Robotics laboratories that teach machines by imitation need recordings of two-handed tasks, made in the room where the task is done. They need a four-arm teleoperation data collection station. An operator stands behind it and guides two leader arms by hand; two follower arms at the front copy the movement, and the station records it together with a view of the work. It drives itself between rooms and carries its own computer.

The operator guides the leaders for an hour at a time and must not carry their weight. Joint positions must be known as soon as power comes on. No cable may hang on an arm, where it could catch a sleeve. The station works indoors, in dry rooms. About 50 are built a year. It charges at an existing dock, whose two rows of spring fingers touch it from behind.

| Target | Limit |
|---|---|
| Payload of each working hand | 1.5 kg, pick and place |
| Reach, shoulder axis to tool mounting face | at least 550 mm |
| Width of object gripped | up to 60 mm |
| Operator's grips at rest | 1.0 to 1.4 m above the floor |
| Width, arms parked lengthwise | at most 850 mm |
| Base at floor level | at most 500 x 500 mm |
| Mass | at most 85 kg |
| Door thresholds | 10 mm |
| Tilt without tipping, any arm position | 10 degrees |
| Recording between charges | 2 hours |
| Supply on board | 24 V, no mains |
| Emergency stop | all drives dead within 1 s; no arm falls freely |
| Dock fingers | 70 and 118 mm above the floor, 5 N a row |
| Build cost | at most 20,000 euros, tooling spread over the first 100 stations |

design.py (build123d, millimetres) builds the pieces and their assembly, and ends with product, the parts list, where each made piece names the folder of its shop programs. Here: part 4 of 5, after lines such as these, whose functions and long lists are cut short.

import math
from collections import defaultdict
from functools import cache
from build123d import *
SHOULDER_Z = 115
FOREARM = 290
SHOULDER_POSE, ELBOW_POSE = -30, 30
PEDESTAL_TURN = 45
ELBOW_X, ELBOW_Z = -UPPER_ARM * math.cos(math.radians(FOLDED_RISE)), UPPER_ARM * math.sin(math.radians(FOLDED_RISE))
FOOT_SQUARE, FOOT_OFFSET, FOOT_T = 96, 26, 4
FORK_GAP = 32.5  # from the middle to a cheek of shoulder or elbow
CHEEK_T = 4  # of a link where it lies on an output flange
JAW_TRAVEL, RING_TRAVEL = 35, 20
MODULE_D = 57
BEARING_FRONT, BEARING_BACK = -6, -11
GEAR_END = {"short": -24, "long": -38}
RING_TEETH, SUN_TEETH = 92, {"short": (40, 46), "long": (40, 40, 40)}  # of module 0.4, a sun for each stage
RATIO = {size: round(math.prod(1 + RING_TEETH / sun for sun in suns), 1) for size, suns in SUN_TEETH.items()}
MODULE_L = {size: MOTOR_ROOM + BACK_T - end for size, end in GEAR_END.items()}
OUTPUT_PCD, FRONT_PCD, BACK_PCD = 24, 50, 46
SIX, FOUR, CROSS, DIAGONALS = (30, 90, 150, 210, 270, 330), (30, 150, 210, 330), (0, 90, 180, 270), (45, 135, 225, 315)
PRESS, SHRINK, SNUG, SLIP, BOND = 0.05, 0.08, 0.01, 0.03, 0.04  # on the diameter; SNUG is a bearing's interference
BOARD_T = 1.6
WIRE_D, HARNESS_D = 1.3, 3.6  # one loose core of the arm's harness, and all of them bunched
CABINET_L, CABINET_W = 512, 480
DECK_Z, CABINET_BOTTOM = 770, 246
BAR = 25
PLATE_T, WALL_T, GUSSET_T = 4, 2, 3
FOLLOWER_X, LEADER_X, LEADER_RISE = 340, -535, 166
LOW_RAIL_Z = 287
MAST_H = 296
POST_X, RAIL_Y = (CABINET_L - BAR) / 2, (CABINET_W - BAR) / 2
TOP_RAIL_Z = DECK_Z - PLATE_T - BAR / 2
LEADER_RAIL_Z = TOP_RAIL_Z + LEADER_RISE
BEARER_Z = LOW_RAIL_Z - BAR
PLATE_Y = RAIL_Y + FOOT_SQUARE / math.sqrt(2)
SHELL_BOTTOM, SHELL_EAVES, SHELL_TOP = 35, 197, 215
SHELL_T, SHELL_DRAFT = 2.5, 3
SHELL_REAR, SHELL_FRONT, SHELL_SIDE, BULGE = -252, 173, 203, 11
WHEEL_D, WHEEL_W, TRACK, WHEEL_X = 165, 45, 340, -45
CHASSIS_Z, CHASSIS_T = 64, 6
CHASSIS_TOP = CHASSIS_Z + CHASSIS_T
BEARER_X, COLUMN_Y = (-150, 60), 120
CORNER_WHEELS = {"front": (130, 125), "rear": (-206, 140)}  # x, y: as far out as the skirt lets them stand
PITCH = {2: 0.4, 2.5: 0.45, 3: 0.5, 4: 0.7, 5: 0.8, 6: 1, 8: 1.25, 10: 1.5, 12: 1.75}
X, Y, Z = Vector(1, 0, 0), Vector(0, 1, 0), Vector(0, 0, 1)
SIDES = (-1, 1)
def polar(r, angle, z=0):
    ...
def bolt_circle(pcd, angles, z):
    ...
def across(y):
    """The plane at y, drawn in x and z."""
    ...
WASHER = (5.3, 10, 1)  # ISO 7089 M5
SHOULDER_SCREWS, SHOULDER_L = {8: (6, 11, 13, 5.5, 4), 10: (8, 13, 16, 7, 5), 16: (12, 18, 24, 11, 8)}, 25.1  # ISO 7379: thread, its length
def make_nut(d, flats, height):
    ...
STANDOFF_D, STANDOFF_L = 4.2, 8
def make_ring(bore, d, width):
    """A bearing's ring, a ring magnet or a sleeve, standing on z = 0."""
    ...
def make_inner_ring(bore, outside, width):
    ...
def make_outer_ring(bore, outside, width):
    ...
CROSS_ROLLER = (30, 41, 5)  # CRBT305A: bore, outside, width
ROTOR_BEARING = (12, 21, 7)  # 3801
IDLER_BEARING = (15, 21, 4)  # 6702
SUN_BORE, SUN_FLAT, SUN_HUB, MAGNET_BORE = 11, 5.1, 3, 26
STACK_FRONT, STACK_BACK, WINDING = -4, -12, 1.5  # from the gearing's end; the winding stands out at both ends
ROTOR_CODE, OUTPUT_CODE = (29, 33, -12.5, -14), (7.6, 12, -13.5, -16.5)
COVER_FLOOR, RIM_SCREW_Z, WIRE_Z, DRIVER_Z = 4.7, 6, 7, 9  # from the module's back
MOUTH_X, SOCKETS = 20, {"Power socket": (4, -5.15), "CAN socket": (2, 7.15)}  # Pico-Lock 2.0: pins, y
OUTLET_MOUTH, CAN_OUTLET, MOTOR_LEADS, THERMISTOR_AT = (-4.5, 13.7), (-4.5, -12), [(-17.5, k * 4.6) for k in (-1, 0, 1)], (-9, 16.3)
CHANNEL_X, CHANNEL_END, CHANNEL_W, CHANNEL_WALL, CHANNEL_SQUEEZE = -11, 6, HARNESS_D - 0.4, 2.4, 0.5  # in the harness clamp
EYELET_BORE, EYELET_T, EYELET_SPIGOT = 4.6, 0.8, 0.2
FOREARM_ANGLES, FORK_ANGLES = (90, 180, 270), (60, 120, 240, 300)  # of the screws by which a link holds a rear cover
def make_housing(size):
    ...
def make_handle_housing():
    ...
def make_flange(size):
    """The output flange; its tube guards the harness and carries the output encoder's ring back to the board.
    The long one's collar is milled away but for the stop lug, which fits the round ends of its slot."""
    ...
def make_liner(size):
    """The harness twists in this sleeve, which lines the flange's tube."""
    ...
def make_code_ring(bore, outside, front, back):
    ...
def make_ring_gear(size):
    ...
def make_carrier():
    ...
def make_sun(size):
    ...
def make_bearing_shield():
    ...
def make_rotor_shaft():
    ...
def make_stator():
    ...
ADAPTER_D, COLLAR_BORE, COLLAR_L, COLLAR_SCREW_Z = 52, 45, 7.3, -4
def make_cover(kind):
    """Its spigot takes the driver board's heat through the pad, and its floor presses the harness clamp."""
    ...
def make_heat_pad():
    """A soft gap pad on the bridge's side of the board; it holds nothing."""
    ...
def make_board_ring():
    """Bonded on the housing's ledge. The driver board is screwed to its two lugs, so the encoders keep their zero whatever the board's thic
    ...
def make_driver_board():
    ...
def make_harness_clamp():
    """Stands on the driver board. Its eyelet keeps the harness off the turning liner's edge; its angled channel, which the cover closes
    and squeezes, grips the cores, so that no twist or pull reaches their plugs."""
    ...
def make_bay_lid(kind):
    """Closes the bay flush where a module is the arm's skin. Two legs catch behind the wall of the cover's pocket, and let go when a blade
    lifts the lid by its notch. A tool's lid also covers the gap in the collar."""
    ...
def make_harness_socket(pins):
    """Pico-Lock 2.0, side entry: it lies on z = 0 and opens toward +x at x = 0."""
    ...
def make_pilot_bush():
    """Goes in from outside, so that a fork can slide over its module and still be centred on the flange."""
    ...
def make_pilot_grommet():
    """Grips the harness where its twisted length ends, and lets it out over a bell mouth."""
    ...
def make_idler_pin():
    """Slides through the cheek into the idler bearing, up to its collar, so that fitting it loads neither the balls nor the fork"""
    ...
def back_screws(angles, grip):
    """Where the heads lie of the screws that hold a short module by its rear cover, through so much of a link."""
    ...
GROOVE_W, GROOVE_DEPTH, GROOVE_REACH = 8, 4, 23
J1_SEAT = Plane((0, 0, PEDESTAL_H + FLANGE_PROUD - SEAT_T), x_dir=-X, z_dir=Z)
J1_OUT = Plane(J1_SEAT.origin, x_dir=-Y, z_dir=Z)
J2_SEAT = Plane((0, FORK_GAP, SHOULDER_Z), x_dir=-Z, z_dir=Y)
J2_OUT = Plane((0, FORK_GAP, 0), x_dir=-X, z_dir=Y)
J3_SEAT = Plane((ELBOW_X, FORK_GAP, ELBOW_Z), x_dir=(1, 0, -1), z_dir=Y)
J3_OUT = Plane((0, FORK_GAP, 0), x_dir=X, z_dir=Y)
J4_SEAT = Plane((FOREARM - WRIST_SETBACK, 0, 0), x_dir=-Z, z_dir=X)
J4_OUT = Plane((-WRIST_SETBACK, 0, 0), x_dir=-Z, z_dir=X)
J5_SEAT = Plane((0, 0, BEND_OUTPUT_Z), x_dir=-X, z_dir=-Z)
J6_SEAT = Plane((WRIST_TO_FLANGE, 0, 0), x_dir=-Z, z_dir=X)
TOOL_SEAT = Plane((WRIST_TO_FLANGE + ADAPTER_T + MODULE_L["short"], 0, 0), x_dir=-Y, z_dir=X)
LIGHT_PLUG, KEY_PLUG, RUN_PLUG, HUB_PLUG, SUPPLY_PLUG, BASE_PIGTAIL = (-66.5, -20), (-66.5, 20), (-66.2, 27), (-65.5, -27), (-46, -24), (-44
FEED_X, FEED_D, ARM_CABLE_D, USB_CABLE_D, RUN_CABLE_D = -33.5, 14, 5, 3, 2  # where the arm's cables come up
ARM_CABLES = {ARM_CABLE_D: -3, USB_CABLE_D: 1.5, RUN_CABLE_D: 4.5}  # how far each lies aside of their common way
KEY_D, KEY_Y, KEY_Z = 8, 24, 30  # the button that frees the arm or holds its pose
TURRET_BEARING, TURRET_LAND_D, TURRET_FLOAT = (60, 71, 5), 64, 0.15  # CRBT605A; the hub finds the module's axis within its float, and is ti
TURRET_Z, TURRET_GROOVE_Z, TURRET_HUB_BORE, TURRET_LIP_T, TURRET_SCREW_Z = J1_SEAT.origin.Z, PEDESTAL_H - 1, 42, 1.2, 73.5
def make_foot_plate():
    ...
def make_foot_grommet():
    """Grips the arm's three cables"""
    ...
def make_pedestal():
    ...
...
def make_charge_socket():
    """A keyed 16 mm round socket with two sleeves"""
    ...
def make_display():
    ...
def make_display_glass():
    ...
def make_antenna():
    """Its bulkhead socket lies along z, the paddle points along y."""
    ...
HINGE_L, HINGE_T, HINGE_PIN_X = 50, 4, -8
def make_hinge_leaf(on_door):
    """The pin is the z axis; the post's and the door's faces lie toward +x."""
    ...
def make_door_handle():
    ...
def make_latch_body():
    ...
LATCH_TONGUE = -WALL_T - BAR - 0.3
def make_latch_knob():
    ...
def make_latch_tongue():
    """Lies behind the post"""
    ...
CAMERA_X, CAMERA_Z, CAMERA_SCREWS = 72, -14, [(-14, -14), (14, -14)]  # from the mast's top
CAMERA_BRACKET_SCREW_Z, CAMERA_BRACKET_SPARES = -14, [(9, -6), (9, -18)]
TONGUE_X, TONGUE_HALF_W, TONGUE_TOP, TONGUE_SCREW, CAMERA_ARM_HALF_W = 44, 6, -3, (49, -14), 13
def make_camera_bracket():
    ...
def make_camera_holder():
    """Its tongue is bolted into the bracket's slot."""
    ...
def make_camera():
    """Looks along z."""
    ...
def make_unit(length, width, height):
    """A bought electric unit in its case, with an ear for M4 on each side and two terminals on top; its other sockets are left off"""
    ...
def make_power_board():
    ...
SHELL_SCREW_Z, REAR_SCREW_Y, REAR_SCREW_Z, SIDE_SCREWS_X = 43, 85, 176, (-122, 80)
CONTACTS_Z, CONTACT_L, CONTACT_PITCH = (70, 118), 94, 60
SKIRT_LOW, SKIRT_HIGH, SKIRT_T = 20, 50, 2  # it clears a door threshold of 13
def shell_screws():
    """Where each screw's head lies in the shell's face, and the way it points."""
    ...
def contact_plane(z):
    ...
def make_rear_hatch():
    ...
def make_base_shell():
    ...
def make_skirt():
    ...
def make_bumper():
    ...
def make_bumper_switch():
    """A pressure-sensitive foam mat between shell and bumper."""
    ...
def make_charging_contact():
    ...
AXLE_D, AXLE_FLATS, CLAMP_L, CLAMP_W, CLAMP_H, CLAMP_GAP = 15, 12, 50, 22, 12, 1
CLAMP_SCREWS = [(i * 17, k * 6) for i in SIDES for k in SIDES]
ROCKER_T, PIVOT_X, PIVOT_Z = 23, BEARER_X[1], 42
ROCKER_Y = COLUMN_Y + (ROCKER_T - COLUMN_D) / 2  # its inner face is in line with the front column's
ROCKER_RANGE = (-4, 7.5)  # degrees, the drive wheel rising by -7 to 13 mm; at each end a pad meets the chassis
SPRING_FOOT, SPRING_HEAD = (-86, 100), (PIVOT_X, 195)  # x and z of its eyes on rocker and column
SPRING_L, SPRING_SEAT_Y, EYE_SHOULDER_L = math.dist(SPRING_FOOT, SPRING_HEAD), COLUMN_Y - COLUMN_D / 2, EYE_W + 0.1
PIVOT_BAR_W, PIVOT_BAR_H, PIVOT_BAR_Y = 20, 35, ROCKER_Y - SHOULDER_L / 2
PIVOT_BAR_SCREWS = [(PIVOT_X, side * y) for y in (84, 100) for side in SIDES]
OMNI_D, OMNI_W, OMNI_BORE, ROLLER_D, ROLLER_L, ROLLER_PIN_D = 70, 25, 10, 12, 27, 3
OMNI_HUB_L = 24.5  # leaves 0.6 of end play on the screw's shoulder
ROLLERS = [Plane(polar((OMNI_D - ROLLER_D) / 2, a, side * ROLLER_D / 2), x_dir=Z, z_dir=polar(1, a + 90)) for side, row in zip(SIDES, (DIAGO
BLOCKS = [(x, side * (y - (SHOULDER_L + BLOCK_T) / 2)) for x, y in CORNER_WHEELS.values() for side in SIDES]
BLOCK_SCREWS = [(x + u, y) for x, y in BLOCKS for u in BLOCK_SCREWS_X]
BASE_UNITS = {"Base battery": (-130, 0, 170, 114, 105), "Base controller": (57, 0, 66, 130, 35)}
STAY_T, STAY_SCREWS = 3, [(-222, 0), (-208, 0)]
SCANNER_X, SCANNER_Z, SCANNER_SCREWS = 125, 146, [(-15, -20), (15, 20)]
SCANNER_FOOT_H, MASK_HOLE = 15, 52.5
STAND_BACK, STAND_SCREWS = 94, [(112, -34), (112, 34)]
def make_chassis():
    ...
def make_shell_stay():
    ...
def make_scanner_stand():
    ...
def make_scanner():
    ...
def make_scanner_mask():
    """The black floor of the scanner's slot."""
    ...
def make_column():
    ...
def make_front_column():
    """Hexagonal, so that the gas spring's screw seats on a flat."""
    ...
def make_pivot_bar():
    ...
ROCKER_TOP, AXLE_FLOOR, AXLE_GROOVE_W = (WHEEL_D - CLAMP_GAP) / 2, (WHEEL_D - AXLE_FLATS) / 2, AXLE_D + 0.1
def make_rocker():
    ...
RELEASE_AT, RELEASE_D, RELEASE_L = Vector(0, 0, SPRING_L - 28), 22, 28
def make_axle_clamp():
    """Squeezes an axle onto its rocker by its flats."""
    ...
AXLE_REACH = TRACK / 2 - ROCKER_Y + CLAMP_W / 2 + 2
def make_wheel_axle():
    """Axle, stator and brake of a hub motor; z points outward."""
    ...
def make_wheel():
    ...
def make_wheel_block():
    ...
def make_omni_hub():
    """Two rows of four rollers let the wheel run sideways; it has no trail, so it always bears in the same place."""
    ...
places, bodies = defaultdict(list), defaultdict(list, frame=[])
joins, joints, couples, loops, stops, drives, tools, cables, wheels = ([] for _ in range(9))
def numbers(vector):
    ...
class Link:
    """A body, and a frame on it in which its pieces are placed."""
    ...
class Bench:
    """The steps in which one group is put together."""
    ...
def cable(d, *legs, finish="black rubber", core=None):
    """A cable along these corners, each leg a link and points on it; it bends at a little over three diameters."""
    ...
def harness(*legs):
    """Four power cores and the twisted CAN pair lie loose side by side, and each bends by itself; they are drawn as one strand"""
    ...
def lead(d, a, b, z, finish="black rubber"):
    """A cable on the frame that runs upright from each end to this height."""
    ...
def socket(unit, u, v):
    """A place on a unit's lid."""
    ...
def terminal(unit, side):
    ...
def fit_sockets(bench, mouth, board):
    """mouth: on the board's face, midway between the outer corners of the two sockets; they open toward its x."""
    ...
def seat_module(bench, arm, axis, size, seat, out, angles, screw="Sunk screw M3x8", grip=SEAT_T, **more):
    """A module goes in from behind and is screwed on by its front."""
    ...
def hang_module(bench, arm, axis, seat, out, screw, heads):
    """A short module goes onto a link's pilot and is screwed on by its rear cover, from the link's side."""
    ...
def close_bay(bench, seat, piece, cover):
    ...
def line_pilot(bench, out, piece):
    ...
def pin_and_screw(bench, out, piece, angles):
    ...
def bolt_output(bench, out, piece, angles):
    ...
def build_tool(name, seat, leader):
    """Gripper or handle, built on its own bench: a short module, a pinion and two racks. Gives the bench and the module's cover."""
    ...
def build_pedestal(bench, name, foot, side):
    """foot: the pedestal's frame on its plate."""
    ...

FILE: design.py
def build_arm(bench, name, foot, shoulder, leader):
    upper = shoulder.at(Pos(0, 0, SHOULDER_Z) * Rot(0, -SHOULDER_POSE, 0), f"{name} upper arm")
    fore = upper.at(Pos(ELBOW_X, 0, ELBOW_Z) * Rot(0, -ELBOW_POSE, 0), f"{name} forearm")
    saddle = fore.at(Pos(FOREARM, 0, 0), f"{name} saddle")
    fork, hand = saddle.at(body=f"{name} fork"), saddle.at(body=f"{name} hand")

    turret, level = Bench(f"{name} turret"), Pos(J1_OUT.origin)
    hub = turret.put(foot, "Turret hub")
    outer, inner = turret.step([shoulder.copy("Turret bearing outer", level), foot.copy("Turret bearing inner", level)], -Z)
    casting = turret.put(shoulder, "Shoulder", glue=outer)
    joins.append([inner, hub, "press"])
    bench.take(turret, Z)
    bolt_output(bench, shoulder.at(J1_OUT), casting, SIX)
    bench.screws(foot, "Cap screw M3x12", bolt_circle(FRONT_PCD, CROSS, TURRET_SCREW_Z))
    idler = seat_module(bench, name, "J2", "long", shoulder.at(J2_SEAT), upper.at(J2_OUT), SIX, posed=SHOULDER_POSE, idler=True)
    left = bench.put(upper, "Left upper shell", way=Y)
    bolt_output(bench, upper.at(J2_OUT), left, SIX)
    elbow_idler = seat_module(bench, name, "J3", "long", upper.at(J3_SEAT), fore.at(J3_OUT), SIX, posed=ELBOW_POSE, idler=True)
    bench.put(upper, "Dowel", Plane((UPPER_DOWEL[0], -3.5, UPPER_DOWEL[1]), z_dir=Y), -Y, press=left)
    right = bench.put(upper, "Right upper shell", way=-Y)
    bench.screws(upper, "Cap screw M3x12", [(x, -UPPER_SCREW_SEAT, z) for x, z in UPPER_SCREWS], -Y, 60)

    def pin(out, size, cheek, ring):
        idler_pin = bench.put(out, "Idler pin", Pos(0, 0, -MODULE_L[size]), -Z, glue=cheek)
        joins.append([idler_pin, ring, "glue"])  # medium-strength retaining compound on both seats, which a puller shears for service
        return idler_pin

    pin(upper.at(J2_OUT), "long", right, idler)
    bench.put(upper, "Left upper cover", way=Y, snap=left)
    bench.put(upper, "Right upper cover", way=-Y, snap=right)
    forearm = bench.put(fore, "Forearm", way=X, travel=90)
    bolt_output(bench, fore.at(J3_OUT), forearm, SIX)
    pin(fore.at(J3_OUT), "long", forearm, elbow_idler)
    cover = hang_module(bench, name, "J4", fore.at(J4_SEAT), saddle.at(J4_OUT), "Sunk screw M3x12", back_screws(FOREARM_ANGLES, FOREARM_GRIP))
    close_bay(bench, fore.at(J4_SEAT), "Bay lid", cover)
    bench.put(fore, "Slot plug", way=Y, travel=20)
    for flip in (0, 180):
        bench.put(fore.at(Rot(flip, 0, 0)), "Forearm cover", way=Y, snap=forearm)

    bolt_output(bench, saddle.at(J4_OUT), bench.put(saddle, "Wrist saddle", way=X), FOUR)
    idler = seat_module(bench, name, "J5", "short", saddle.at(J5_SEAT), fork.at(J5_SEAT), FOUR, idler=True, ears=EAR_ANGLES)
    for a in EAR_ANGLES:
        bench.screws(saddle.at(J5_SEAT), "Sunk screw M2.5x10", [polar(EAR_SEAT_R, a, EAR_SCREW_Z)], polar(1, a), 20)
    wrist, flange = Bench(f"{name} wrist"), hand.at(J6_SEAT)
    yoke = wrist.put(fork, "Wrist fork")
    hang_module(wrist, name, "J6", fork.at(J6_SEAT), flange, "Cap screw M3x8", back_screws(FORK_ANGLES, FORK_GRIP))
    bench.take(wrist, fork.way(X), 80)
    bolt_output(bench, fork.at(J5_SEAT), yoke, FOUR)
    wrist_pin = pin(fork.at(J5_SEAT), "short", yoke, idler)
    bench.put(fork, "Wrist cap", Pos(0, 0, FORK_ROOF + CHEEK_T), snap=wrist_pin)
    tray = Bench(f"{name} wrist tray")
    shell = tray.put(fork, "Wrist tray")
    relay = tray.put(fork, "Wrist board", Pos(0, 0, WRIST_BOARD_Z))
    fit_sockets(tray, fork.at(Pos(*WRIST_MOUTH, WRIST_BOARD_Z + BOARD_T) * Rot(0, 0, 180)), relay)
    tray.screws(fork, "Tapping screw", [(*p, WRIST_BOARD_Z + BOARD_T) for p in WRIST_BOARD_SCREWS])
    tray.put(fork, "Tool socket", Plane((SOCKET_X, -FORK_HALF_W, SOCKET_Z), x_dir=X, z_dir=-Y), -Y, glue=shell)
    bench.take(tray, -Z, 40)
    bench.screws(fork, "Sunk screw M3x16", [(*p, TRAY_LOW) for p in TRAY_SCREWS], -Z)

    bushed = Bench(f"{name} tool adapter")  # its bush is pressed in on the bench, over a ring anvil
    adapter = bushed.put(flange, "Tool adapter")
    line_pilot(bushed, flange, adapter)
    bench.take(bushed, flange.way(Z), 60)
    pin_and_screw(bench, flange, adapter, ADAPTER_ANGLES)
    unit, cover = build_tool(name, hand.at(TOOL_SEAT), leader)
    bench.take(unit, flange.way(Z), 40)
    tool = flange.at(ADAPTER_SEAT)
    for a in DIAGONALS:
        bench.screws(tool, "Sunk screw M2.5x8", [polar(ADAPTER_D / 2 - 0.1, a, COLLAR_SCREW_Z - MODULE_L["short"])], polar(1, a), 12)
    close_bay(bench, tool, "Tool bay lid", cover)

    # Each length of harness is plugged into one driver board, held by the clamp on it, runs through the hollow shaft and the grommet,
    # and is plugged into the next module's bay before that is seated
    deep, shallow = (WIRE_Z - MODULE_L[size] for size in ("long", "short"))
    lane, sole, groove, tray_z = FORK_GAP + CHEEK_T + HARNESS_D / 2, FORK_LOW - 2.5, -MODULE_L["short"] - GROOVE_DEPTH / 2, WRIST_BOARD_Z + BOARD_T
    (mouth, aside), lift = OUTLET_MOUTH, DRIVER_Z - WIRE_Z - EYELET_T - CHANNEL_W / 2
    leaving = lambda seat, z: (seat, (mouth, -aside, z), (CHANNEL_X, -aside, z + lift), (CHANNEL_X, 0, z + lift), (0, 0, z + lift))
    entering = lambda seat, z, r: (seat, (r, 0, z), (MOUTH_X, 0, z))
    from_behind = lambda seat: [(seat, (0, 0, groove), (GROOVE_REACH + 2, 0, groove)), entering(seat, shallow, GROOVE_REACH + 2)]
    harness((foot, (*BASE_PIGTAIL, STANDOFF_L + BOARD_T), (*BASE_PIGTAIL, 20)), entering(foot.at(J1_SEAT), deep, 30))
    harness(leaving(foot.at(J1_SEAT), deep), (shoulder, (0, 0, TURRET_TOP + 1)), entering(shoulder.at(J2_SEAT), deep, SHOULDER_Z - TURRET_TOP - 1))
    harness(leaving(shoulder.at(J2_SEAT), deep), (upper, (0, lane, 0), (-15, lane, 0), (-26, lane - 1.4, 4.5), (-47, lane - 1.4, 4.5), (-61, 29, 4.5), (-68, 15, 4.5),
                                                  (-84, 0, 18), (-135, -12, 29), (-196, -12, 37), (-212, -17, 63)), entering(upper.at(J3_SEAT), deep, 38))
    harness(leaving(upper.at(J3_SEAT), deep), (fore, (0, lane, 0), (50, lane, 0), (95, 6, 0), (166, 6, 0), (186, 0, 0)), *from_behind(fore.at(J4_SEAT)))
    gap = (MODULE_D / 2 - SADDLE_FACE) / 2
    harness(leaving(fore.at(J4_SEAT), shallow), (saddle, (-gap, 0, 0)), entering(saddle.at(J5_SEAT), shallow, gap))
    harness(leaving(saddle.at(J5_SEAT), shallow), (fork, (0, 0, sole), (20, 0, sole), (*WRIST_MOUTH, sole)))
    harness((fork, (*WRIST_PIGTAIL, tray_z), (WRIST_PIGTAIL[0] - 4, 0, tray_z + 4)), entering(fork.at(J6_SEAT), shallow, -tray_z - 4))
    harness(leaving(fork.at(J6_SEAT), shallow), *from_behind(tool))
    cable(2, (fork, (*TOOL_LEAD, tray_z), (SOCKET_X, 6 - FORK_HALF_W, SOCKET_Z)))


def fit_omni_wheel(bench, name, seat, side):
    """seat: the face that its shoulder screw seats on, with z pointing outward."""
    hub = seat.at(Pos(0, 0, SHOULDER_L / 2), name)
    rollers = [hub.at(place, f"{name} roller {k}") for k, place in enumerate(ROLLERS, 1)]
    _, *tyre = bench.step([hub.copy("Omni wheel hub")] + [roller.copy("Omni wheel roller") for roller in rollers], seat.way(Z), 30)
    bench.put(seat, "Wheel screw", travel=42)
    hub.at(body=seat.body).joint(name, hub, side * Z)
    for roller in rollers:
        roller.at(body=name).joint(roller.body, roller)
    wheels.append([name, *tyre])


def fit_gas_spring(bench, name, frame, rocker, side):
    head, foot = (Vector(x, side * SPRING_SEAT_Y, z) for x, z in (SPRING_HEAD, SPRING_FOOT))
    inward = -side * Y
    tube = frame.at(Plane(head + inward * (EYE_SHOULDER_L / 2), x_dir=inward.cross(foot - head), z_dir=foot - head), name)
    rod = tube.at(body=f"{name} rod")
    pair = bench.step([tube.copy("Gas spring tube"), rod.copy("Gas spring rod")], Z, 120)
    for link, seat in ((frame, head), (rocker, foot)):
        bench.screws(link, "Spring screw", [seat], inward, 25)
    tube.at(body=frame.body).joint(name, tube, Y)
    tube.joint(rod.body, rod, kind="slide")
    loops.append(dict(between=[rod.body, rocker.body], at=numbers(rod.point(Z * SPRING_L)), axis=numbers(Y)))
    cable(3, (rod, RELEASE_AT + Y * RELEASE_L, RELEASE_AT + Y * (RELEASE_L + 11)), (frame, (-25, side * 62, 118), (10, side * 55, 128), (38, side * 55, 128),
                                                                                    socket("Base controller", -19, side * 55)))
    return pair


def build_base(bench, frame):
    chassis = bench.put(frame, "Chassis")
    bench.put(frame, "Pivot bar", way=-Z)
    bench.screws(frame, "Cap screw M5x14", [(*p, CHASSIS_TOP) for p in PIVOT_BAR_SCREWS])
    bench.screws(frame, "Column", [(BEARER_X[0], side * COLUMN_Y, CHASSIS_TOP) for side in SIDES])
    bench.step([frame.copy("Front column", Plane((PIVOT_X, side * COLUMN_Y, CHASSIS_TOP), x_dir=side * X, z_dir=Z)) for side in SIDES], Z)
    bench.screws(frame, "Cap screw M6x16", [(*p, CHASSIS_Z) for p in COLUMNS], -Z, 30)
    bench.step([frame.copy("Wheel block", Pos(*p)) for p in BLOCKS], -Z)
    bench.screws(frame, "Cap screw M6x16", [(*p, CHASSIS_TOP) for p in BLOCK_SCREWS])
    for side, hand in zip(SIDES, ("right", "left")):
        facing = lambda x, y, z, way=side: Plane((x, side * y, z), x_dir=X, z_dir=way * Y)
        for end, (x, y) in CORNER_WHEELS.items():
            fit_omni_wheel(bench, f"{hand} {end} wheel", frame.at(facing(x, y - SHOULDER_L / 2, OMNI_D / 2)), side)
        rocker, bushed, name = frame.at(body=f"{hand} rocker"), Bench(f"{hand} rocker"), f"{hand} wheel"
        beam = bushed.put(rocker, "Rocker", Pos(0, side * ROCKER_Y))
        for way in SIDES:
            bushed.put(rocker.at(facing(PIVOT_X, ROCKER_Y + way * ROCKER_T / 2, PIVOT_Z, way * side)), "Pivot bush", press=beam)
        bench.take(bushed, -Z)
        bench.put(frame.at(facing(PIVOT_X, PIVOT_BAR_Y, PIVOT_Z)), "Pivot screw", travel=45)
        clamp, hub = rocker.at(Pos(WHEEL_X, side * ROCKER_Y, ROCKER_TOP + CLAMP_GAP + CLAMP_H)), rocker.at(facing(WHEEL_X, TRACK / 2, WHEEL_D / 2))
        motor = bench.step([hub.copy("Hub motor stator"), hub.at(body=name).copy("Hub motor wheel")], Z, 120)
        bench.put(clamp, "Axle clamp", Rot(180, 0, 0))
        bench.screws(clamp, "Cap screw M4x25", CLAMP_SCREWS)
        spring = fit_gas_spring(bench, f"{hand} gas spring", frame, rocker, side)
        frame.at(Pos(PIVOT_X, side * ROCKER_Y, PIVOT_Z)).joint(rocker.body, rocker, Y, range=list(ROCKER_RANGE), holds_by=spring)
        stops.extend(dict(joint=rocker.body, at=end, between=[beam, chassis]) for end in ROCKER_RANGE)
        hub.joint(name, hub.at(body=name), side * Z)
        drives.append(dict(joint=name, by=motor, rated=5, peak=12, speed=700, brake=True))
        wheels.append([name, motor[1]])
        cable(7, (hub, (0, 0, -AXLE_REACH), (0, 0, -AXLE_REACH - 40)), (frame, (5, side * 85, 95), (45, side * 85, 135), (45, side * 40, 150), socket("Base controller", -12, side * 40)))
    for piece, unit in BASE_UNITS.items():
        bench.put(frame, piece, Pos(*unit[:2], CHASSIS_TOP))
        bench.screws(frame, "Button screw M4x6", [(*p, CHASSIS_TOP + UNIT_EAR_T) for p in unit_screws(*unit)], travel=120)
    stand = Bench("scanner")
    stand.put(frame, "Scanner stand")
    scanner = stand.put(frame, "Laser scanner", Pos(SCANNER_X, 0, SCANNER_Z))
    stand.screws(frame, "Cap screw M3x8", [(SCANNER_X + x, y, SCANNER_Z - STAY_T) for x, y in SCANNER_SCREWS], -Z, 20)
    bench.take(stand, Z)
    bench.step([frame.copy("Shell stay", Pos(0, side * REAR_SCREW_Y)) for side in SIDES], Z)
    feet = STAND_SCREWS + [(x, side * REAR_SCREW_Y) for x, _ in STAY_SCREWS for side in SIDES]
    bench.screws(frame, "Button screw M4x8", [(*p, CHASSIS_TOP + STAY_T) for p in feet])
    bench.put(frame, "Scanner mask", Pos(0, 0, SCANNER_Z + SCANNER_FOOT_H), glue=scanner)
    bench.put(frame, "Skirt", way=-Z)
    shell = Bench("base shell")
    hood = shell.put(frame, "Base shell")
    shell.put(frame, "Bumper", way=X, travel=100, glue=shell.put(frame, "Bumper switch", way=X, travel=100, glue=hood))
    bench.take(shell, Z, 260)
    hatch = Bench("rear hatch")
    hatch.put(frame, "Rear hatch")
    for pole, z in zip(SIDES, CONTACTS_Z):
        contact = frame.at(contact_plane(z))
        hatch.put(contact, "Charging contact")
        hatch.screws(contact, "Button screw M4x8", [(side * CONTACT_PITCH / 2, 0, -SHELL_T) for side in SIDES], -Z)
        cable(3, (contact, (0, 0, 0), (0, 0, -8)), (frame, (-226, pole * 10, z + 16), (-226, pole * 65, 140), (0, pole * 65, 140), (33, pole * 30, 135),
                                                    socket("Base controller", -24, pole * 30)))
    bench.take(hatch, -X)
    for at, way in shell_screws():
        bench.screws(frame, "Sunk screw M3x10" if at.Z < SKIRT_HIGH else "Sunk screw M3x6", [at], -way)
    lead(5, terminal("Base battery", 1), terminal("Base controller", 1), 206)
    cable(2, (frame, (SHELL_FRONT + 1, 0, SHELL_BOTTOM), (SHELL_FRONT + 1, 0, 22), (158, 0, 22), (158, 0, 95), (120, 50, 95), (90, 50, 95)))
    cable(4, (frame, (SCANNER_X - 28, 0, SCANNER_Z + 10), (66, 0, SCANNER_Z + 10), (66, 0, 105)))


class Bar:
    """A slotted bar; its nuts are slid to their places from the end before it is built in, and their balls hold them there."""

    def __init__(self, frame, name, origin, along, up=Z):
        self.frame, self.along = frame, Vector(along).normalized()
        self.own, self.sizes = frame.at(Plane(origin, x_dir=along, z_dir=up)), BARS[name]
        self.name = self.own.copy(name.capitalize())
        self.steps, self.length = [{"put": [self.name]}], self.sizes["end"] - self.sizes["start"]

    def close(self, bench, *ends):
        for end in ends:
            way = X if end == "end" else -X
            bench.put(self.own, "End cap", Plane(X * self.sizes[end], x_dir=Y, z_dir=way), way, 20, press=self.name)

    def nut(self, at, out):
        if len(self.steps) == 1:
            self.steps.append({"put": [], "from": numbers(self.along), "travel": round(self.length + BAR)})
        self.steps[1]["put"].append(self.frame.copy("Slot nut", Plane(Vector(at), x_dir=self.along, z_dir=out)))
        return Vector(at)

def build_station():
    frame, bench, cage = Link("frame"), Bench("station"), Bench("cabinet frame")
    build_base(bench, frame)

    def bar(where, way, *place):
        where.take(new := Bar(frame, *place), way, 60)
        return new

    def fasten(where, out, grip, spots, travel=14):
        """spots: a bar and a point on its face; grip: what the screws pass through."""
        where.screws(frame, f"Cap screw M5x{ {2: 8, 3: 10, 4: 10, 6: 12}[grip]}", [b.nut(at, out) + out * grip for b, at in spots], out, travel)

    def bracket(where, heel, first, one, second, other, wall=0, aside=None):
        """Its legs run along first, on the bar one, and along second, on the bar other; its screws may come in from aside."""
        heel = Vector(heel)
        where.put(frame, "Corner bracket", Plane(heel, x_dir=first, z_dir=second), first + second, 30)
        where.screws(frame, f"Cap screw M5x{10 + wall}", [one.nut(heel + first * NUT_HOLE - second * wall, second) + second * (BRACKET_T + wall)], second, 16)
        if aside:
            where.round_about(second * BRACKET_L, aside * 60)
        fasten(where, first, BRACKET_T, [(other, heel + second * NUT_HOLE)])
        if aside:
            where.round_about(first * BRACKET_L, aside * 60)

    under, outer, inner, ends = DECK_Z - PLATE_T, CABINET_W / 2, CROSS_L / 2, CABINET_L / 2
    posts = {(e, s): bar(cage, Z, "post a" if e * s < 0 else "post b", (e * POST_X, s * RAIL_Y, CABINET_BOTTOM), Z, -e * X) for e in SIDES for s in SIDES}
    low = {s: bar(cage, s * Y, "side rail", (0, s * RAIL_Y, LOW_RAIL_Z), X) for s in SIDES}
    for e in SIDES:
        cage.screws(frame, "Cap screw M6x30", [(e * (POST_X + CORE_HALF), s * RAIL_Y, LOW_RAIL_Z) for s in SIDES], e * X)
        bar(cage, e * X, "cross rail", (e * POST_X, 0, BEARER_Z), Y)
    for s in SIDES:
        cage.screws(frame, "Cap screw M6x30", [(e * POST_X, s * (RAIL_Y + CORE_HALF), BEARER_Z) for e in SIDES], s * Y)
    cross = {e: bar(cage, Z, name, (e * POST_X, 0, TOP_RAIL_Z), Y) for e, name in zip(SIDES, ("cross rail", "mast rail"))}
    for (e, s), upright in posts.items():
        bracket(cage, (e * POST_X, s * inner, under - BAR), -s * Y, cross[e], -Z, upright, aside=e * X)
    top = {s: bar(cage, Z, name, (0, s * RAIL_Y, TOP_RAIL_Z), X) for s, name in zip(SIDES, ("top rail right", "top rail left"))}
    cage.screws(frame, "Cap screw M6x30", [(e * POST_X, s * RAIL_Y, TOP_RAIL_Z + CORE_HALF) for e, s in posts])
    for x in BEARER_X:
        bar(cage, -Z, "bearer", (x, 0, BEARER_Z), Y)
    seats = [low[s].nut((x, s * RAIL_Y, FLOOR_Z), -Z) - Z * (BAR / 2 + CORE_HALF) for x in BEARER_X for s in SIDES]
    cage.screws(frame, "Washer M5", seats, -Z)
    cage.screws(frame, "Cap screw M5x25", [p - Z * WASHER[2] for p in seats], -Z)

    tray = Bench("floor")
    floor = tray.put(frame, "Floor", Pos(0, 0, FLOOR_Z))
    for spot in POWER_BOARD_SCREWS:
        tray.put(frame, "Standoff", Pos(*spot, FLOOR_Z), -Z, press=floor)
    for nut in tray.screws(frame, "Clinch nut", [(*p, FLOOR_Z) for p in FLOOR_NUTS], -Z):
        joins.append([nut, floor, "press"])
    tray.put(frame, "Floor grommet", Pos(*FLOOR_GROMMET_AT, FLOOR_Z + FLOOR_T), snap=floor)
    tray.put(frame, "Power board", Pos(0, 0, FLOOR_Z + STANDOFF_L))
    tray.screws(frame, "Cap screw M3x6", [(*p, FLOOR_Z + STANDOFF_L + BOARD_T) for p in POWER_BOARD_SCREWS])
    tray.step([frame.copy(piece, Pos(*unit[:2], FLOOR_Z + FLOOR_T)) for piece, unit in UNITS.items()], Z)
    tray.screws(frame, "Button screw M4x8", [(*p, FLOOR_Z + FLOOR_T + UNIT_EAR_T) for p in FLOOR_NUTS], travel=190)
    cage.take(tray, -X)
    cage.round_about(5 * Z, -(CABINET_L + 20) * X)
    bench.take(cage, Z)
    bench.screws(frame, "Cap screw M6x40", [(*p, FLOOR_Z + FLOOR_T) for p in COLUMNS])

    high, outriggers = {}, {}
    for s in SIDES:
        strut = bar(bench, s * Y, "strut", (-ends, s * RAIL_Y, STRUT_FOOT_Z + STRUT_DEPTH / 2), Z - X, Z + X)
        fasten(bench, -X, MITRE_GRIP, [(posts[-1, s], (-ends, s * RAIL_Y, STRUT_FOOT_Z + STRUT_DEPTH / 2 + MITRE_GRIP))], 45)
        bench.put(frame, "Cable clip", Plane((-POST_X - 2, s * inner, CLIP_Z), x_dir=X, z_dir=-s * Y), -s * Y, 20, glue=posts[-1, s].name)
        bench.put(frame, "Low gusset", across(s * outer + GUSSET_T * (s > 0)), s * Y)
        fasten(bench, s * Y, GUSSET_T, [(top[s], (x, s * outer, TOP_RAIL_Z)) for x in LOW_GUSSET_RAIL] + [(strut, (strut_x(z, 0.5), s * outer, z)) for z in LOW_GUSSET_STRUT])
        high[s] = bar(bench, Z, "leader rail", (LEADER_X, s * RAIL_Y, LEADER_RAIL_Z), s * X)
        fasten(bench, -Z, MITRE_GRIP, [(high[s], (strut_x(LEADER_RAIL_Z - BAR / 2, 0.5) + MITRE_GRIP, s * RAIL_Y, LEADER_RAIL_Z - BAR / 2))], 45)
        bench.put(frame, "High gusset", across(s * inner + GUSSET_T * (s < 0)), -s * Y)
        fasten(bench, -s * Y, GUSSET_T, [(high[s], (x, s * inner, LEADER_RAIL_Z)) for x in HIGH_GUSSET_RAIL] + [(strut, (strut_x(z, 0.5), s * inner, z)) for z in HIGH_GUSSET_STRUT])
        for kind, x, z in (("leader", LEADER_X, LEADER_RAIL_Z), ("follower", FOLLOWER_X, TOP_RAIL_Z)):
            outriggers[kind, s] = [bar(bench, s * Y, "outrigger", (x + e * STUB_X, s * outer, z), s * Y) for e in SIDES]
            bench.screws(frame, "Cap screw M6x30", [(x + e * STUB_X, s * (RAIL_Y - CORE_HALF), z) for e in SIDES], -s * Y)
            for stub in outriggers[kind, s]:
                stub.close(bench, "end")
        top[s].close(bench, "end")
        high[s].close(bench, "start", "end")
    beam = bar(bench, Z, "cross rail", (CROSS_BEAM_X, 0, LEADER_RAIL_Z), Y)
    for s, name in zip(SIDES, ("Right wall", "Left wall")):
        bracket(bench, (CROSS_BEAM_X + BAR / 2, s * inner, LEADER_RAIL_Z), X, high[s], -s * Y, beam)
        wall, face = bench.put(frame, name, across(s * outer + WALL_T * (s > 0)), -Z, 40), s * (outer + WALL_T)
        fasten(bench, s * Y, WALL_T, [(top[s], (x, s * outer, TOP_RAIL_Z)) for x in WALL_TOP_SCREWS] + [(low[s], (x, s * outer, LOW_RAIL_Z)) for x in WALL_LOW_SCREWS]
               + [(posts[e, s], (e * POST_X, s * outer, z)) for e in SIDES for z in WALL_POST_SCREWS[e]])
        bracket(bench, (PLATE_REAR, face, TOP_RAIL_Z), -X, top[s], s * Y, outriggers["follower", s][0], WALL_T)
        for x in WALL_GROMMETS_X:
            bench.put(frame, "Wall grommet", Plane((x, face, GROMMET_Z), z_dir=s * Y), s * Y, snap=wall)
    isolator, inlet = (frame.at(Plane((x, outer + WALL_T, z), x_dir=X, z_dir=Y)) for x, z in (ISOLATOR_AT, CHARGE_SOCKET_AT))
    handle = isolator.at(body="isolator")
    isolator.joint(handle.body, handle, range=[0, 90], holds_by=[bench.put(isolator, "Isolator body", way=-Z), bench.put(handle, "Isolator knob")])
    bench.screws(isolator, "Button screw M5x16", ISOLATOR_SCREWS)
    bench.screws(isolator, "Lock nut M5", [(*p, -WALL_T - ISOLATOR_T) for p in ISOLATOR_SCREWS], -Z)
    bench.put(inlet, "Charging socket")
    bench.screws(inlet, "Button nut", [(0, 0, -WALL_T)], -Z)
    aerial = frame.at(Plane((ANTENNA_AT[0], -outer - WALL_T, ANTENNA_AT[1]), x_dir=X, z_dir=-Y))
    bench.put(aerial, "Antenna")
    bench.screws(aerial, "Antenna nut", [(0, 0, -WALL_T)], -Z)
    wall = bench.put(frame, "Front wall", Plane.YZ.offset(ends), X)
    fasten(bench, X, WALL_T, [(posts[1, s], (ends, s * RAIL_Y, z)) for s in SIDES for z in FRONT_WALL_SCREWS])
    for y in FRONT_GROMMETS_Y:
        bench.put(frame, "Wall grommet", Plane((ends + WALL_T, y, GROMMET_Z), z_dir=X), X, snap=wall)

    lid, panel = Bench("deck"), frame.at(Pos(PANEL_X, 0, DECK_Z))
    plate = lid.put(frame, "Deck", Pos(0, 0, under))
    lid.put(panel, "Deck grommet", Pos(0, DECK_GROMMET_Y), snap=plate)
    display, _ = lid.step([panel.copy("Battery display"), panel.copy("Display glass")], Z)
    joins.append([display, plate, "snap"])
    lid.step([panel.copy(piece, Pos(0, y)) for piece, y in zip(("Button", "Start button", "Button", "Stop button"), (*BUTTONS_Y, STOP_Y))], Z)
    lid.screws(panel, "Button nut", [(0, y, -PLATE_T) for y in (*BUTTONS_Y, STOP_Y)], -Z)
    bench.take(lid, Z)
    fasten(bench, Z, PLATE_T, [(top[s], (x, s * RAIL_Y, under)) for s in SIDES for x in DECK_SIDE_SCREWS]
           + [(cross[e], (e * POST_X, y, under)) for e, row in zip(SIDES, (DECK_REAR_SCREWS, DECK_FRONT_SCREWS)) for y in row])
    mast, head, eye = bar(bench, Z, "mast", (POST_X, 0, DECK_Z), Z, X), frame.at(Pos(POST_X, 0, DECK_Z + MAST_H)), Bench("camera")
    bench.screws(frame, "Cap screw M6x30", [(POST_X, 0, TOP_RAIL_Z - CORE_HALF)], -Z)
    eye.put(head, "Camera holder")
    eye.put(head, "Camera", Plane((CAMERA_X, 0, CAMERA_Z), x_dir=Y, z_dir=X), X)
    eye.screws(head, "Cap screw M3x8", [(CAMERA_X - 4, y, CAMERA_Z + z) for y, z in CAMERA_SCREWS], -X, 20)
    eye.put(head, "Camera bracket", way=-X)
    for piece, side in zip(("Cap screw M4x30", "Nut M4"), SIDES):
        eye.screws(head, piece, [(TONGUE_SCREW[0], side * CAMERA_ARM_HALF_W, TONGUE_SCREW[1])], side * Y)
    bench.take(eye, Z)
    for s in SIDES:
        bracket(bench, (POST_X, s * BAR / 2, DECK_Z), s * Y, cross[1], Z, mast, PLATE_T)
        fasten(bench, s * Y, 4, [(mast, head.point((0, s * BAR / 2, CAMERA_BRACKET_SCREW_Z)))])

    leaf, door = Bench("door"), frame.at(body="door")
    leaf.put(door, "Door", Plane.YZ.offset(-ends - WALL_T))
    leaf.put(door, "Door handle", Pos(-ends - WALL_T, HANDLE_Y, HANDLE_Z) * Rot(0, 0, 180), -X)
    leaf.screws(door, "Cap screw M5x10", [(-ends, HANDLE_Y, HANDLE_Z + s * HANDLE_PITCH / 2) for s in SIDES], X)
    latch = door.at(Plane((-ends - WALL_T, *LATCH_AT), x_dir=Y, z_dir=-X))
    knob = latch.at(body="latch")
    leaf.step([latch.copy("Latch body"), knob.copy("Latch knob")], -X)
    leaf.screws(latch, "Nut M10", [(0, 0, -WALL_T)], -Z)
    leaf.put(knob, "Latch tongue", way=-Z)
    leaf.screws(knob, "Cap screw M3x8", [(0, 0, LATCH_TONGUE - 3)], -Z)
    for z in HINGES_Z:
        leaf.step([link.copy(piece, Pos(HINGE_PIN_X - ends, HINGE_Y, z)) for link, piece in ((frame, "Hinge frame leaf"), (door, "Hinge door leaf"))], -X)
    leaf.screws(door, "Button screw M5x8", [(-ends, HINGE_Y + HINGE_REACH, z) for z in HINGE_SCREWS_Z], X)
    bench.take(leaf, -X)
    bench.round_about((-0.2, -7.5, 0), -80 * X)
    fasten(bench, -X, HINGE_T, [(posts[-1, -1], (-ends, -RAIL_Y, z)) for z in HINGE_SCREWS_Z])
    earth = posts[-1, 1].nut((-ends, RAIL_Y, EARTH_SCREW_Z), -X)
    bench.screws(frame, "Washer M5", [earth], -X)
    bench.screws(frame, "Cap screw M5x8", [earth - X * WASHER[2]], -X)
    frame.at(Pos(HINGE_PIN_X - ends, HINGE_Y, HINGES_Z[0])).joint("door", door, range=[0, 90], after={"latch": 90})
    latch.joint("latch", knob, range=[0, 90], holds_by=["Latch body-1", "Latch knob-1"])

    board = FLOOR_Z + STANDOFF_L + 12
    for k, ((kind, s), stubs) in enumerate(outriggers.items()):
        x, z, rail = (LEADER_X, under + LEADER_RISE, high[s]) if kind == "leader" else (FOLLOWER_X, under, top[s])
        plate = frame.at(Pos(x, s * PLATE_Y, z))
        bench.put(plate, "Arm plate")
        fasten(bench, Z, PLATE_T, [(stub, plate.point((e * STUB_X, y))) for e, stub in zip(SIDES, stubs) for y in PLATE_SCREWS_Y])
        foot = plate.at(Pos(0, 0, PLATE_T) * Rot(0, 0, -s * PEDESTAL_TURN) * Pos(FOOT_OFFSET, 0, 0))
        name = f"{'left' if s > 0 else 'right'} {kind}"
        shoulder = build_pedestal(bench, name, foot, s)
        bolts = [p for p in PLATE_FEET if s * p[1] > -1]
        bench.screws(frame, "Button screw M5x14", [rail.nut((x, s * RAIL_Y, z), Z) + Z * (PLATE_T + FOOT_T)], travel=20)
        bench.screws(plate, "Button screw M5x16", [(*p, PLATE_T + FOOT_T) for p in bolts], travel=20)
        bench.screws(plate, "Lock nut M5", bolts, -Z, 15)
        build_arm(bench, name, foot, shoulder, kind == "leader")
        ports = {ARM_CABLE_D: ((*ARM_PLUGS[k], board), SUPPLY_PLUG, SUPPLY_PLUG), USB_CABLE_D: (socket("USB hub", 12 * k + 10, 0), HUB_PLUG, HUB_PLUG),
                 RUN_CABLE_D: (socket("Safety relay", 7, 5 * k - 18), (-58, 32), RUN_PLUG)}
        for d, (start, drop, plug) in ports.items():
            aside = ARM_CABLES[d]
            feed, slot, clip, hole = foot.point((FEED_X, aside, 0)), s * RAIL_Y + aside, CLIP_Z + s * aside, s * FRONT_GROMMETS_Y[1] + aside
            if kind == "leader":
                way = [(-190, s * 200, 600 + aside), (-222, s * (inner - 4), clip), (-275, s * (inner - 4), clip), (-305, slot, 660), (strut_x(725, 0.18), slot, 725),
                       (strut_x(880, 0.18), slot, 880), (-545, slot, 890), (feed.X, feed.Y, 905)]
            else:
                way = [(205, hole, GROMMET_Z), (280, hole, GROMMET_Z), (272, s * 200 + aside, 733), (feed.X, feed.Y, 738)]
            cable(d, (frame, start, (*start[:2], 480 + 8 * k), *way), (foot, (FEED_X, aside, 20), (FEED_X - 2, aside + 6, 58), (*drop, 58), (*drop, 24), (*plug, 13)))

    red, minus = "red rubber", terminal("Battery", 1)
    lead(6, terminal("Battery", -1), terminal("Main fuse", 1), 500, red)
    from_stud = lambda k, reach: (isolator, ISOLATOR_STUDS[k], Vector(ISOLATOR_STUDS[k]) - Z * reach)
    down_to = lambda end, z: (frame, (*end[:2], z), end)
    into_base = lambda u, v, z, end: (frame, *[(FLOOR_GROMMET_AT[0] + u, v, level) for level in (450, z)], (*end[:2], z), end)
    cable(6, from_stud(0, 50), down_to(terminal("Main fuse", -1), 535), finish=red)
    cable(6, from_stud(1, 50), down_to(terminal("Contactor", -1), 510), finish=red)
    cable(6, from_stud(1, 35), down_to(terminal("Fuse block", -1), 510), finish=red)
    cable(5, from_stud(2, 50), into_base(-8, -3, 202, terminal("Base battery", -1)), finish=red)
    cable(5, from_stud(3, 50), into_base(2, -9, 196, terminal("Base controller", -1)), finish=red)
    cable(4, (frame, socket("Charger", 15, 20), (15, 20, 450)), into_base(-8, 3, 198, terminal("Base battery", -1)), finish=red)
    for side, finish in zip(SIDES, (red, "black rubber")):
        cable(3, (inlet, (side * 3, 0, -15), (side * 3, 0, -50)), down_to(socket("Charger", side * 5, 40), 470), finish=finish)
    lead(6, terminal("Contactor", 1), (*POWER_STUDS[0], board), 520, red)
    lead(6, minus, (*POWER_STUDS[1], board), 500)
    lead(4, terminal("Brake relay", -1), (*POWER_STUDS[0], board), 385, red)
    lead(4, terminal("Brake relay", 1), terminal("Braking resistor", 1), 425, red)
    lead(4, terminal("Braking resistor", -1), (*POWER_STUDS[1], board), 340)
    lead(3, socket("Safety relay", 15, 25), socket("Brake relay", 0, 0), 400)
    lead(4, terminal("Fuse block", 1), terminal("Converter", 1), 350, red)
    lead(4, minus, terminal("Converter", -1), 490)
    lead(4, socket("Fuse block", 12, 0), terminal("Charger", -1), 475, red)
    lead(4, minus, terminal("Charger", 1), 485)
    lead(5, socket("Charger", 15, 0), socket("Base controller", 30, 5), 360)
    lead(4, socket("Converter", 25, -10), terminal("Computer", 1), 470)
    lead(4, socket("Converter", 25, 20), terminal("Router", 1), 405)
    lead(4, terminal("USB hub", -1), terminal("Computer", -1), 370)
    lead(5, socket("Computer", 30, 35), socket("Router", 20, -30), 400)
    lead(5, socket("Router", -30, -30), socket("Base controller", 30, 0), 350)
    cable(3, (frame, terminal("Router", -1), (*terminal("Router", -1)[:2], 560), (ANTENNA_AT[0], -190, ANTENNA_AT[1])), (aerial, (0, 0, -9)))
    camera, port = (POST_X + CAMERA_X + 4, 0, DECK_Z + MAST_H + CAMERA_Z - 17), socket("Computer", 40, -25)
    cable(3, (frame, camera, (camera[0], 0, camera[2] - 12), (POST_X + 8, 0, camera[2] - 12), (POST_X + 8, 0, DECK_Z + 25), (266, 0, DECK_Z + 5), (266, 0, 735),
              (282, FRONT_GROMMETS_Y[0], GROMMET_Z - 4), (205, FRONT_GROMMETS_Y[0], GROMMET_Z - 4), (*port[:2], 500), port))
    tab = lambda y, side: (PANEL_X + 3.2 * side, y, DECK_Z - 32)
    lead(2, socket("Fuse block", -12, 0), terminal("Safety relay", 1), 420, red)
    lead(2, terminal("Safety relay", -1), minus, 495)
    lead(4, socket("Safety relay", 15, 15), (*CONTROL_PLUG, board), 430)
    lead(2, (CONTROL_PLUG[0] + 5, CONTROL_PLUG[1], board), socket("Contactor", -15, 0), 560, red)
    lead(2, socket("Contactor", 15, 0), minus, 480)
    lead(3, socket("Contactor", 0, 0), socket("Safety relay", 0, -10), 510)
    lead(3, socket("Safety relay", 15, 0), socket("Computer", -30, 35), 440)
    lead(4, socket("Safety relay", 15, -15), socket("Base controller", 30, -4), 410)
    lead(2, socket("Fuse block", -12, 0), (PANEL_X, 10, DECK_Z - 15), 600, red)
    lead(2, (PANEL_X, -10, DECK_Z - 15), minus, 605)
    for side in SIDES:
        for pole in STOP_POLES:
            lead(2, tab(STOP_Y + pole, side), socket("Safety relay", -15, 4 * pole + 3 * side), 640 + 2 * side)
        lead(2, tab(BUTTONS_Y[1], side), socket("Safety relay", 0, 8 + 3 * side), 660 + 2 * side)
        lead(2, tab(BUTTONS_Y[0], side), socket("Converter", -25, 5 * side), 620 + 2 * side)
        lead(2, tab(BUTTONS_Y[2], side), socket("Base controller", 30 + side, -6), 580 + 2 * side)
    return bench.steps


def pose(*angles, grip):
    """All four arms alike, as the followers copy their leaders; the left pair mirrors the right."""
    move = {}
    for side, mirrored in (("right", 1), ("left", -1)):
        for kind, travel in (("leader", RING_TRAVEL), ("follower", JAW_TRAVEL)):
            move |= {f"{side} {kind} J{k}": a * (1 if k in (2, 3) else mirrored) for k, a in enumerate(angles, 1)}
            move[f"{side} {kind} grip"] = round(grip * math.degrees(travel / PITCH_R))
    return move


# The foundry heat-treats the castings to T6 before they are machined; it is no step of its own here
ALLOY, HARD_ALLOY, CASTING, SHEET = "aluminium 6061-T6", "aluminium 7075-T6", "aluminium A356", "aluminium 5052-H32"
PROFILE, STEEL, STAINLESS = "aluminium 6063-T6", "mild steel S235", "stainless steel 304"
BLACK, ANODISED, BLACK_PLASTIC, WHITE, SCREW = "#262628 paint", "#262628 anodised", "#242426 plastic", "#ececec plastic", "blackened steel"
MOTOR = "frameless brushless motor 50x11 with winding thermistor, 24 V 2.6 A 45 W, 0.38 N m rated, 1.15 peak"
REDUCER = {size: f"hollow planetary reducer 44x{BEARING_BACK - GEAR_END[size]}, {len(SUN_TEETH[size])} stages, {ratio}:1" for size, ratio in RATIO.items()}
BALL_GUIDE, DISPLAY = f"miniature ball guide MGN9, {2 * RAIL_HALF_L} long, two carriages", "battery display 61x31, 24 V"
HINGE, LATCH = "profile hinge 48x50", "quarter-turn latch with detent"
HUB_MOTOR = "hub motor 6.5 inch with tyre, encoder and spring-applied brake of 6 N m, 24 V 150 W"
OMNI_WHEEL = f"omni wheel {OMNI_D}x{OMNI_HUB_L}, bore 10, polyurethane rollers, 50 kg"
GAS_SPRING = "rigid-locking gas spring 8/19, 120 N, stroke 30, 185 between eyes, with release solenoid 24 V 6 W"
ISOLATOR = "two-pole battery isolator switch with detents, 48 V 100 A"


def made(folder, material, finish):
    return {"folder": folder, "material": material, "finish": finish}


def bought(name, finish=None, grams=None, tapped_holes=None, material=None):
    return {word: value for word, value in dict(bought=name, finish=finish, grams=grams, threads=tapped_holes, material=material).items() if value}


def threads(spots, along, d, length, male=False, pitch=None):
    return [{"male": male, "d": d, "pitch": pitch or PITCH[d], "from": numbers(Vector(p)), "to": numbers(Vector(p) + along * length)} for p in spots]


if __name__ == "__main__":
    order = build_station()
    assembly = Compound(children=[
        *[at * make_housing("long") for at in places["Long housing"]],  # Long housing
        *[at * make_flange("long") for at in places["Long flange"]],  # Long flange
        *[at * make_ring_gear("long") for at in places["Long ring gear"]],  # Long ring gear
        *[at * make_carrier() for at in places["Long carrier"]],  # Long carrier
        *[at * make_sun("long") for at in places["Long sun"]],  # Long sun
        *[at * make_housing("short") for at in places["Short housing"]],  # Short housing
        *[at * make_handle_housing() for at in places["Handle housing"]],  # Handle housing
        *[at * make_flange("short") for at in places["Short flange"]],  # Short flange
        *[at * make_ring_gear("short") for at in places["Short ring gear"]],  # Short ring gear
        *[at * make_carrier() for at in places["Short carrier"]],  # Short carrier
        *[at * make_sun("short") for at in places["Short sun"]],  # Short sun
        *[at * make_liner("long") for at in places["Long liner"]],  # Long liner
        *[at * make_liner("short") for at in places["Short liner"]],  # Short liner
        *[at * make_inner_ring(*TURRET_BEARING) for at in places["Turret bearing inner"]],  # Turret bearing inner
        *[at * make_outer_ring(*TURRET_BEARING) for at in places["Turret bearing outer"]],  # Turret bearing outer
        *[at * make_turret_hub() for at in places["Turret hub"]],  # Turret hub
        *[at * make_inner_ring(*CROSS_ROLLER) for at in places["Output bearing inner"]],  # Output bearing inner
        *[at * make_outer_ring(*CROSS_ROLLER) for at in places["Output bearing outer"]],  # Output bearing outer
        *[at * make_inner_ring(*ROTOR_BEARING) for at in places["Rotor bearing inner"]],  # Rotor bearing inner
        *[at * make_outer_ring(*ROTOR_BEARING) for at in places["Rotor bearing outer"]],  # Rotor bearing outer
        *[at * make_inner_ring(*IDLER_BEARING) for at in places["Idler bearing inner"]],  # Idler bearing inner
        *[at * make_outer_ring(*IDLER_BEARING) for at in places["Idler bearing outer"]],  # Idler bearing outer
        *[at * make_bearing_shield() for at in places["Bearing shield"]],  # Bearing shield
        *[at * make_rotor_shaft() for at in places["Rotor shaft"]],  # Rotor shaft
        *[at * make_cover("rear") for at in places["Rear cover"]],  # Rear cover
        *[at * make_cover("tool") for at in places["Tool cover"]],  # Tool cover
        *[at * make_heat_pad() for at in places["Heat pad"]],  # Heat pad
        *[at * make_board_ring() for at in places["Board ring"]],  # Board ring
        *[at * make_harness_clamp() for at in places["Harness clamp"]],  # Harness clamp
        *[at * make_bay_lid("rear") for at in places["Bay lid"]],  # Bay lid
        *[at * make_bay_lid("tool") for at in places["Tool bay lid"]],  # Tool bay lid
        *[at * make_stator() for at in places["Motor stator"]],  # Motor stator
        *[at * make_ring(MAGNET_BORE + BOND, 33, STACK_FRONT - STACK_BACK) for at in places["Motor rotor"]],  # Motor rotor
        *[at * make_code_ring(*ROTOR_CODE) for at in places["Rotor encoder ring"]],  # Rotor encoder ring
        *[at * make_code_ring(*OUTPUT_CODE) for at in places["Output encoder ring"]],  # Output encoder ring
        *[at * make_driver_board() for at in places["Driver board"]],  # Driver board
        *[at * make_pedestal_board() for at in places["Pedestal board"]],  # Pedestal board
        *[at * make_wrist_board() for at in places["Wrist board"]],  # Wrist board
        *[at * make_power_board() for at in places["Power board"]],  # Power board
        *[at * make_harness_socket(4) for at in places["Power socket"]],  # Power socket
        *[at * make_harness_socket(2) for at in places["CAN socket"]],  # CAN socket
        *[at * make_pilot_bush() for at in places["Pilot bush"]],  # Pilot bush
        *[at * make_idler_pin() for at in places["Idler pin"]],  # Idler pin
        *[at * make_foot_plate() for at in places["Foot plate"]],  # Foot plate
        *[at * make_light_strip() for at in places["Light strip"]],  # Light strip
        *[at * make_pose_button() for at in places["Pose button"]],  # Pose button
        *[at * make_nut(KEY_D, 10, 2) for at in places["Pose button nut"]],  # Pose button nut
        *[at * make_pedestal() for at in places["Pedestal"]],  # Pedestal
        *[at * make_shoulder() for at in places["Shoulder"]],  # Shoulder
        *[at * make_forearm() for at in places["Forearm"]],  # Forearm
        *[at * make_wrist_saddle() for at in places["Wrist saddle"]],  # Wrist saddle
        *[at * make_wrist_fork() for at in places["Wrist fork"]],  # Wrist fork
        *[at * make_upper_shell(1) for at in places["Left upper shell"]],  # Left upper shell
        *[at * make_upper_cover(1) for at in places["Left upper cover"]],  # Left upper cover
        *[at * make_ring_lever(-1) for at in places["Left ring lever"]],  # Left ring lever
        *[at * make_upper_shell(-1) for at in places["Right upper shell"]],  # Right upper shell
        *[at * make_upper_cover(-1) for at in places["Right upper cover"]],  # Right upper cover
        *[at * make_ring_lever(1) for at in places["Right ring lever"]],  # Right ring lever
        *[at * make_forearm_cover() for at in places["Forearm cover"]],  # Forearm cover
        *[at * make_slot_plug() for at in places["Slot plug"]],  # Slot plug
        *[at * make_tool_adapter() for at in places["Tool adapter"]],  # Tool adapter
        *[at * make_gripper_guide() for at in places["Gripper guide"]],  # Gripper guide
        *[at * make_finger_slider() for at in places["Finger slider"]],  # Finger slider
        *[at * make_handle_plate() for at in places["Handle plate"]],  # Handle plate
        *[at * make_grip_foot() for at in places["Grip foot"]],  # Grip foot
        *[at * make_grip() for at in places["Grip"]],  # Grip
        *[at * make_wrist_cap() for at in places["Wrist cap"]],  # Wrist cap
        *[at * make_rack_guide() for at in places["Rack guide"]],  # Rack guide
        *[at * make_wrist_tray() for at in places["Wrist tray"]],  # Wrist tray
        *[at * make_finger() for at in places["Finger"]],  # Finger
        *[at * make_camera_bracket() for at in places["Camera bracket"]],  # Camera bracket
        *[at * make_camera_holder() for at in places["Camera holder"]],  # Camera holder
        *[at * make_finger_pad() for at in places["Finger pad"]],  # Finger pad
        *[at * make_pinion_hub() for at in places["Pinion hub"]],  # Pinion hub
        *[at * make_pinion() for at in places["Pinion"]],  # Pinion
        *[at * make_rack("gripper") for at in places["Rack"]],  # Rack
        *[at * make_rack("handle") for at in places["Handle rack"]],  # Handle rack
        *[at * make_rail_bridge() for at in places["Rail bridge"]],  # Rail bridge
        *[at * make_tool_socket() for at in places["Tool socket"]],  # Tool socket
        *[at * make_ball_rail() for at in places["Ball rail"]],  # Ball rail
        *[at * make_carriage() for at in places["Carriage"]],  # Carriage
        *[at * make_bar("top rail left") for at in places["Top rail left"]],  # Top rail left
        *[at * make_bar("top rail right") for at in places["Top rail right"]],  # Top rail right
        *[at * make_bar("post a") for at in places["Post a"]],  # Post a
        *[at * make_bar("post b") for at in places["Post b"]],  # Post b
        *[at * make_bar("cross rail") for at in places["Cross rail"]],  # Cross rail
        *[at * make_bar("mast rail") for at in places["Mast rail"]],  # Mast rail
        *[at * make_bar("side rail") for at in places["Side rail"]],  # Side rail
        *[at * make_bar("bearer") for at in places["Bearer"]],  # Bearer
        *[at * make_bar("strut") for at in places["Strut"]],  # Strut
        *[at * make_bar("leader rail") for at in places["Leader rail"]],  # Leader rail
        *[at * make_bar("outrigger") for at in places["Outrigger"]],  # Outrigger
        *[at * make_bar("mast") for at in places["Mast"]],  # Mast
        *[at * make_panel("deck") for at in places["Deck"]],  # Deck
        *[at * make_panel("right wall") for at in places["Right wall"]],  # Right wall
        *[at * make_panel("left wall") for at in places["Left wall"]],  # Left wall
        *[at * make_panel("front wall") for at in places["Front wall"]],  # Front wall
        *[at * make_panel("door") for at in places["Door"]],  # Door
        *[at * make_panel("arm plate") for at in places["Arm plate"]],  # Arm plate
        *[at * make_panel("floor") for at in places["Floor"]],  # Floor
        *[at * make_panel("low gusset") for at in places["Low gusset"]],  # Low gusset
        *[at * make_panel("high gusset") for at in places["High gusset"]],  # High gusset
        *[at * make_slot_nut() for at in places["Slot nut"]],  # Slot nut
        *[at * make_end_cap() for at in places["End cap"]],  # End cap
        *[at * make_corner_bracket() for at in places["Corner bracket"]],  # Corner bracket
        *[at * make_grommet(WALL_T) for at in places["Wall grommet"]],  # Wall grommet
        *[at * make_grommet(PLATE_T) for at in places["Deck grommet"]],  # Deck grommet
        *[at * make_grommet(FLOOR_T) for at in places["Floor grommet"]],  # Floor grommet
        *[at * make_foot_grommet() for at in places["Foot grommet"]],  # Foot grommet
        *[at * make_pilot_grommet() for at in places["Pilot grommet"]],  # Pilot grommet
        *[at * make_cable_clip() for at in places["Cable clip"]],  # Cable clip
        *[at * make_button(2) for at in places["Button"]],  # Button
        *[at * make_button(2) for at in places["Start button"]],  # Start button
        *[at * make_button(8, STOP_POLES) for at in places["Stop button"]],  # Stop button
        *[at * make_nut(16, 19, 3) for at in places["Button nut"]],  # Button nut
        *[at * make_display() for at in places["Battery display"]],  # Battery display
        *[at * make_display_glass() for at in places["Display glass"]],  # Display glass
        *[at * make_antenna() for at in places["Antenna"]],  # Antenna
        *[at * make_nut(6, 10, 3.2) for at in places["Antenna nut"]],  # Antenna nut
        *[at * make_hinge_leaf(False) for at in places["Hinge frame leaf"]],  # Hinge frame leaf
        *[at * make_hinge_leaf(True) for at in places["Hinge door leaf"]],  # Hinge door leaf
        *[at * make_door_handle() for at in places["Door handle"]],  # Door handle

        *[at * make_latch_body() for at in places["Latch body"]],  # Latch body
        *[at * make_latch_knob() for at in places["Latch knob"]],  # Latch knob
        *[at * make_latch_tongue() for at in places["Latch tongue"]],  # Latch tongue
        *[at * make_camera() for at in places["Camera"]],  # Camera
        *[at * make_unit(*UNITS["Battery"][2:]) for at in places["Battery"]],  # Battery
        *[at * make_unit(*UNITS["Charger"][2:]) for at in places["Charger"]],  # Charger
        *[at * make_unit(*UNITS["Fuse block"][2:]) for at in places["Fuse block"]],  # Fuse block
        *[at * make_unit(*UNITS["Computer"][2:]) for at in places["Computer"]],  # Computer
        *[at * make_unit(*UNITS["Router"][2:]) for at in places["Router"]],  # Router
        *[at * make_unit(*UNITS["USB hub"][2:]) for at in places["USB hub"]],  # USB hub
        *[at * make_unit(*UNITS["Converter"][2:]) for at in places["Converter"]],  # Converter
        *[at * make_unit(*UNITS["Contactor"][2:]) for at in places["Contactor"]],  # Contactor
        *[at * make_unit(*UNITS["Main fuse"][2:]) for at in places["Main fuse"]],  # Main fuse
        *[at * make_unit(*UNITS["Safety relay"][2:]) for at in places["Safety relay"]],  # Safety relay
        *[at * make_unit(*UNITS["Brake relay"][2:]) for at in places["Brake relay"]],  # Brake relay
        *[at * make_unit(*UNITS["Braking resistor"][2:]) for at in places["Braking resistor"]],  # Braking resistor
        *[at * make_isolator_body() for at in places["Isolator body"]],  # Isolator body
        *[at * make_isolator_knob() for at in places["Isolator knob"]],  # Isolator knob
        *[at * make_charge_socket() for at in places["Charging socket"]],  # Charging socket
        *[at * make_unit(*BASE_UNITS["Base battery"][2:]) for at in places["Base battery"]],  # Base battery
        *[at * make_unit(*BASE_UNITS["Base controller"][2:]) for at in places["Base controller"]],  # Base controller
        *[at * make_base_shell() for at in places["Base shell"]],  # Base shell
        *[at * make_skirt() for at in places["Skirt"]],  # Skirt
        *[at * make_bumper() for at in places["Bumper"]],  # Bumper
        *[at * make_scanner_mask() for at in places["Scanner mask"]],  # Scanner mask
        *[at * make_rear_hatch() for at in places["Rear hatch"]],  # Rear hatch
        *[at * make_bumper_switch() for at in places["Bumper switch"]],  # Bumper switch
        *[at * make_charging_contact() for at in places["Charging contact"]],  # Charging contact
        *[at * make_chassis() for at in places["Chassis"]],  # Chassis
        *[at * make_shell_stay() for at in places["Shell stay"]],  # Shell stay
        *[at * make_scanner_stand() for at in places["Scanner stand"]],  # Scanner stand
        *[at * make_column() for at in places["Column"]],  # Column
        *[at * make_front_column() for at in places["Front column"]],  # Front column
        *[at * make_pivot_bar() for at in places["Pivot bar"]],  # Pivot bar
        *[at * make_rocker() for at in places["Rocker"]],  # Rocker
        *[at * make_wheel_block() for at in places["Wheel block"]],  # Wheel block
        *[at * make_axle_clamp() for at in places["Axle clamp"]],  # Axle clamp
        *[at * make_scanner() for at in places["Laser scanner"]],  # Laser scanner
        *[at * make_wheel_axle() for at in places["Hub motor stator"]],  # Hub motor stator
        *[at * make_wheel() for at in places["Hub motor wheel"]],  # Hub motor wheel
        *[at * make_omni_hub() for at in places["Omni wheel hub"]],  # Omni wheel hub
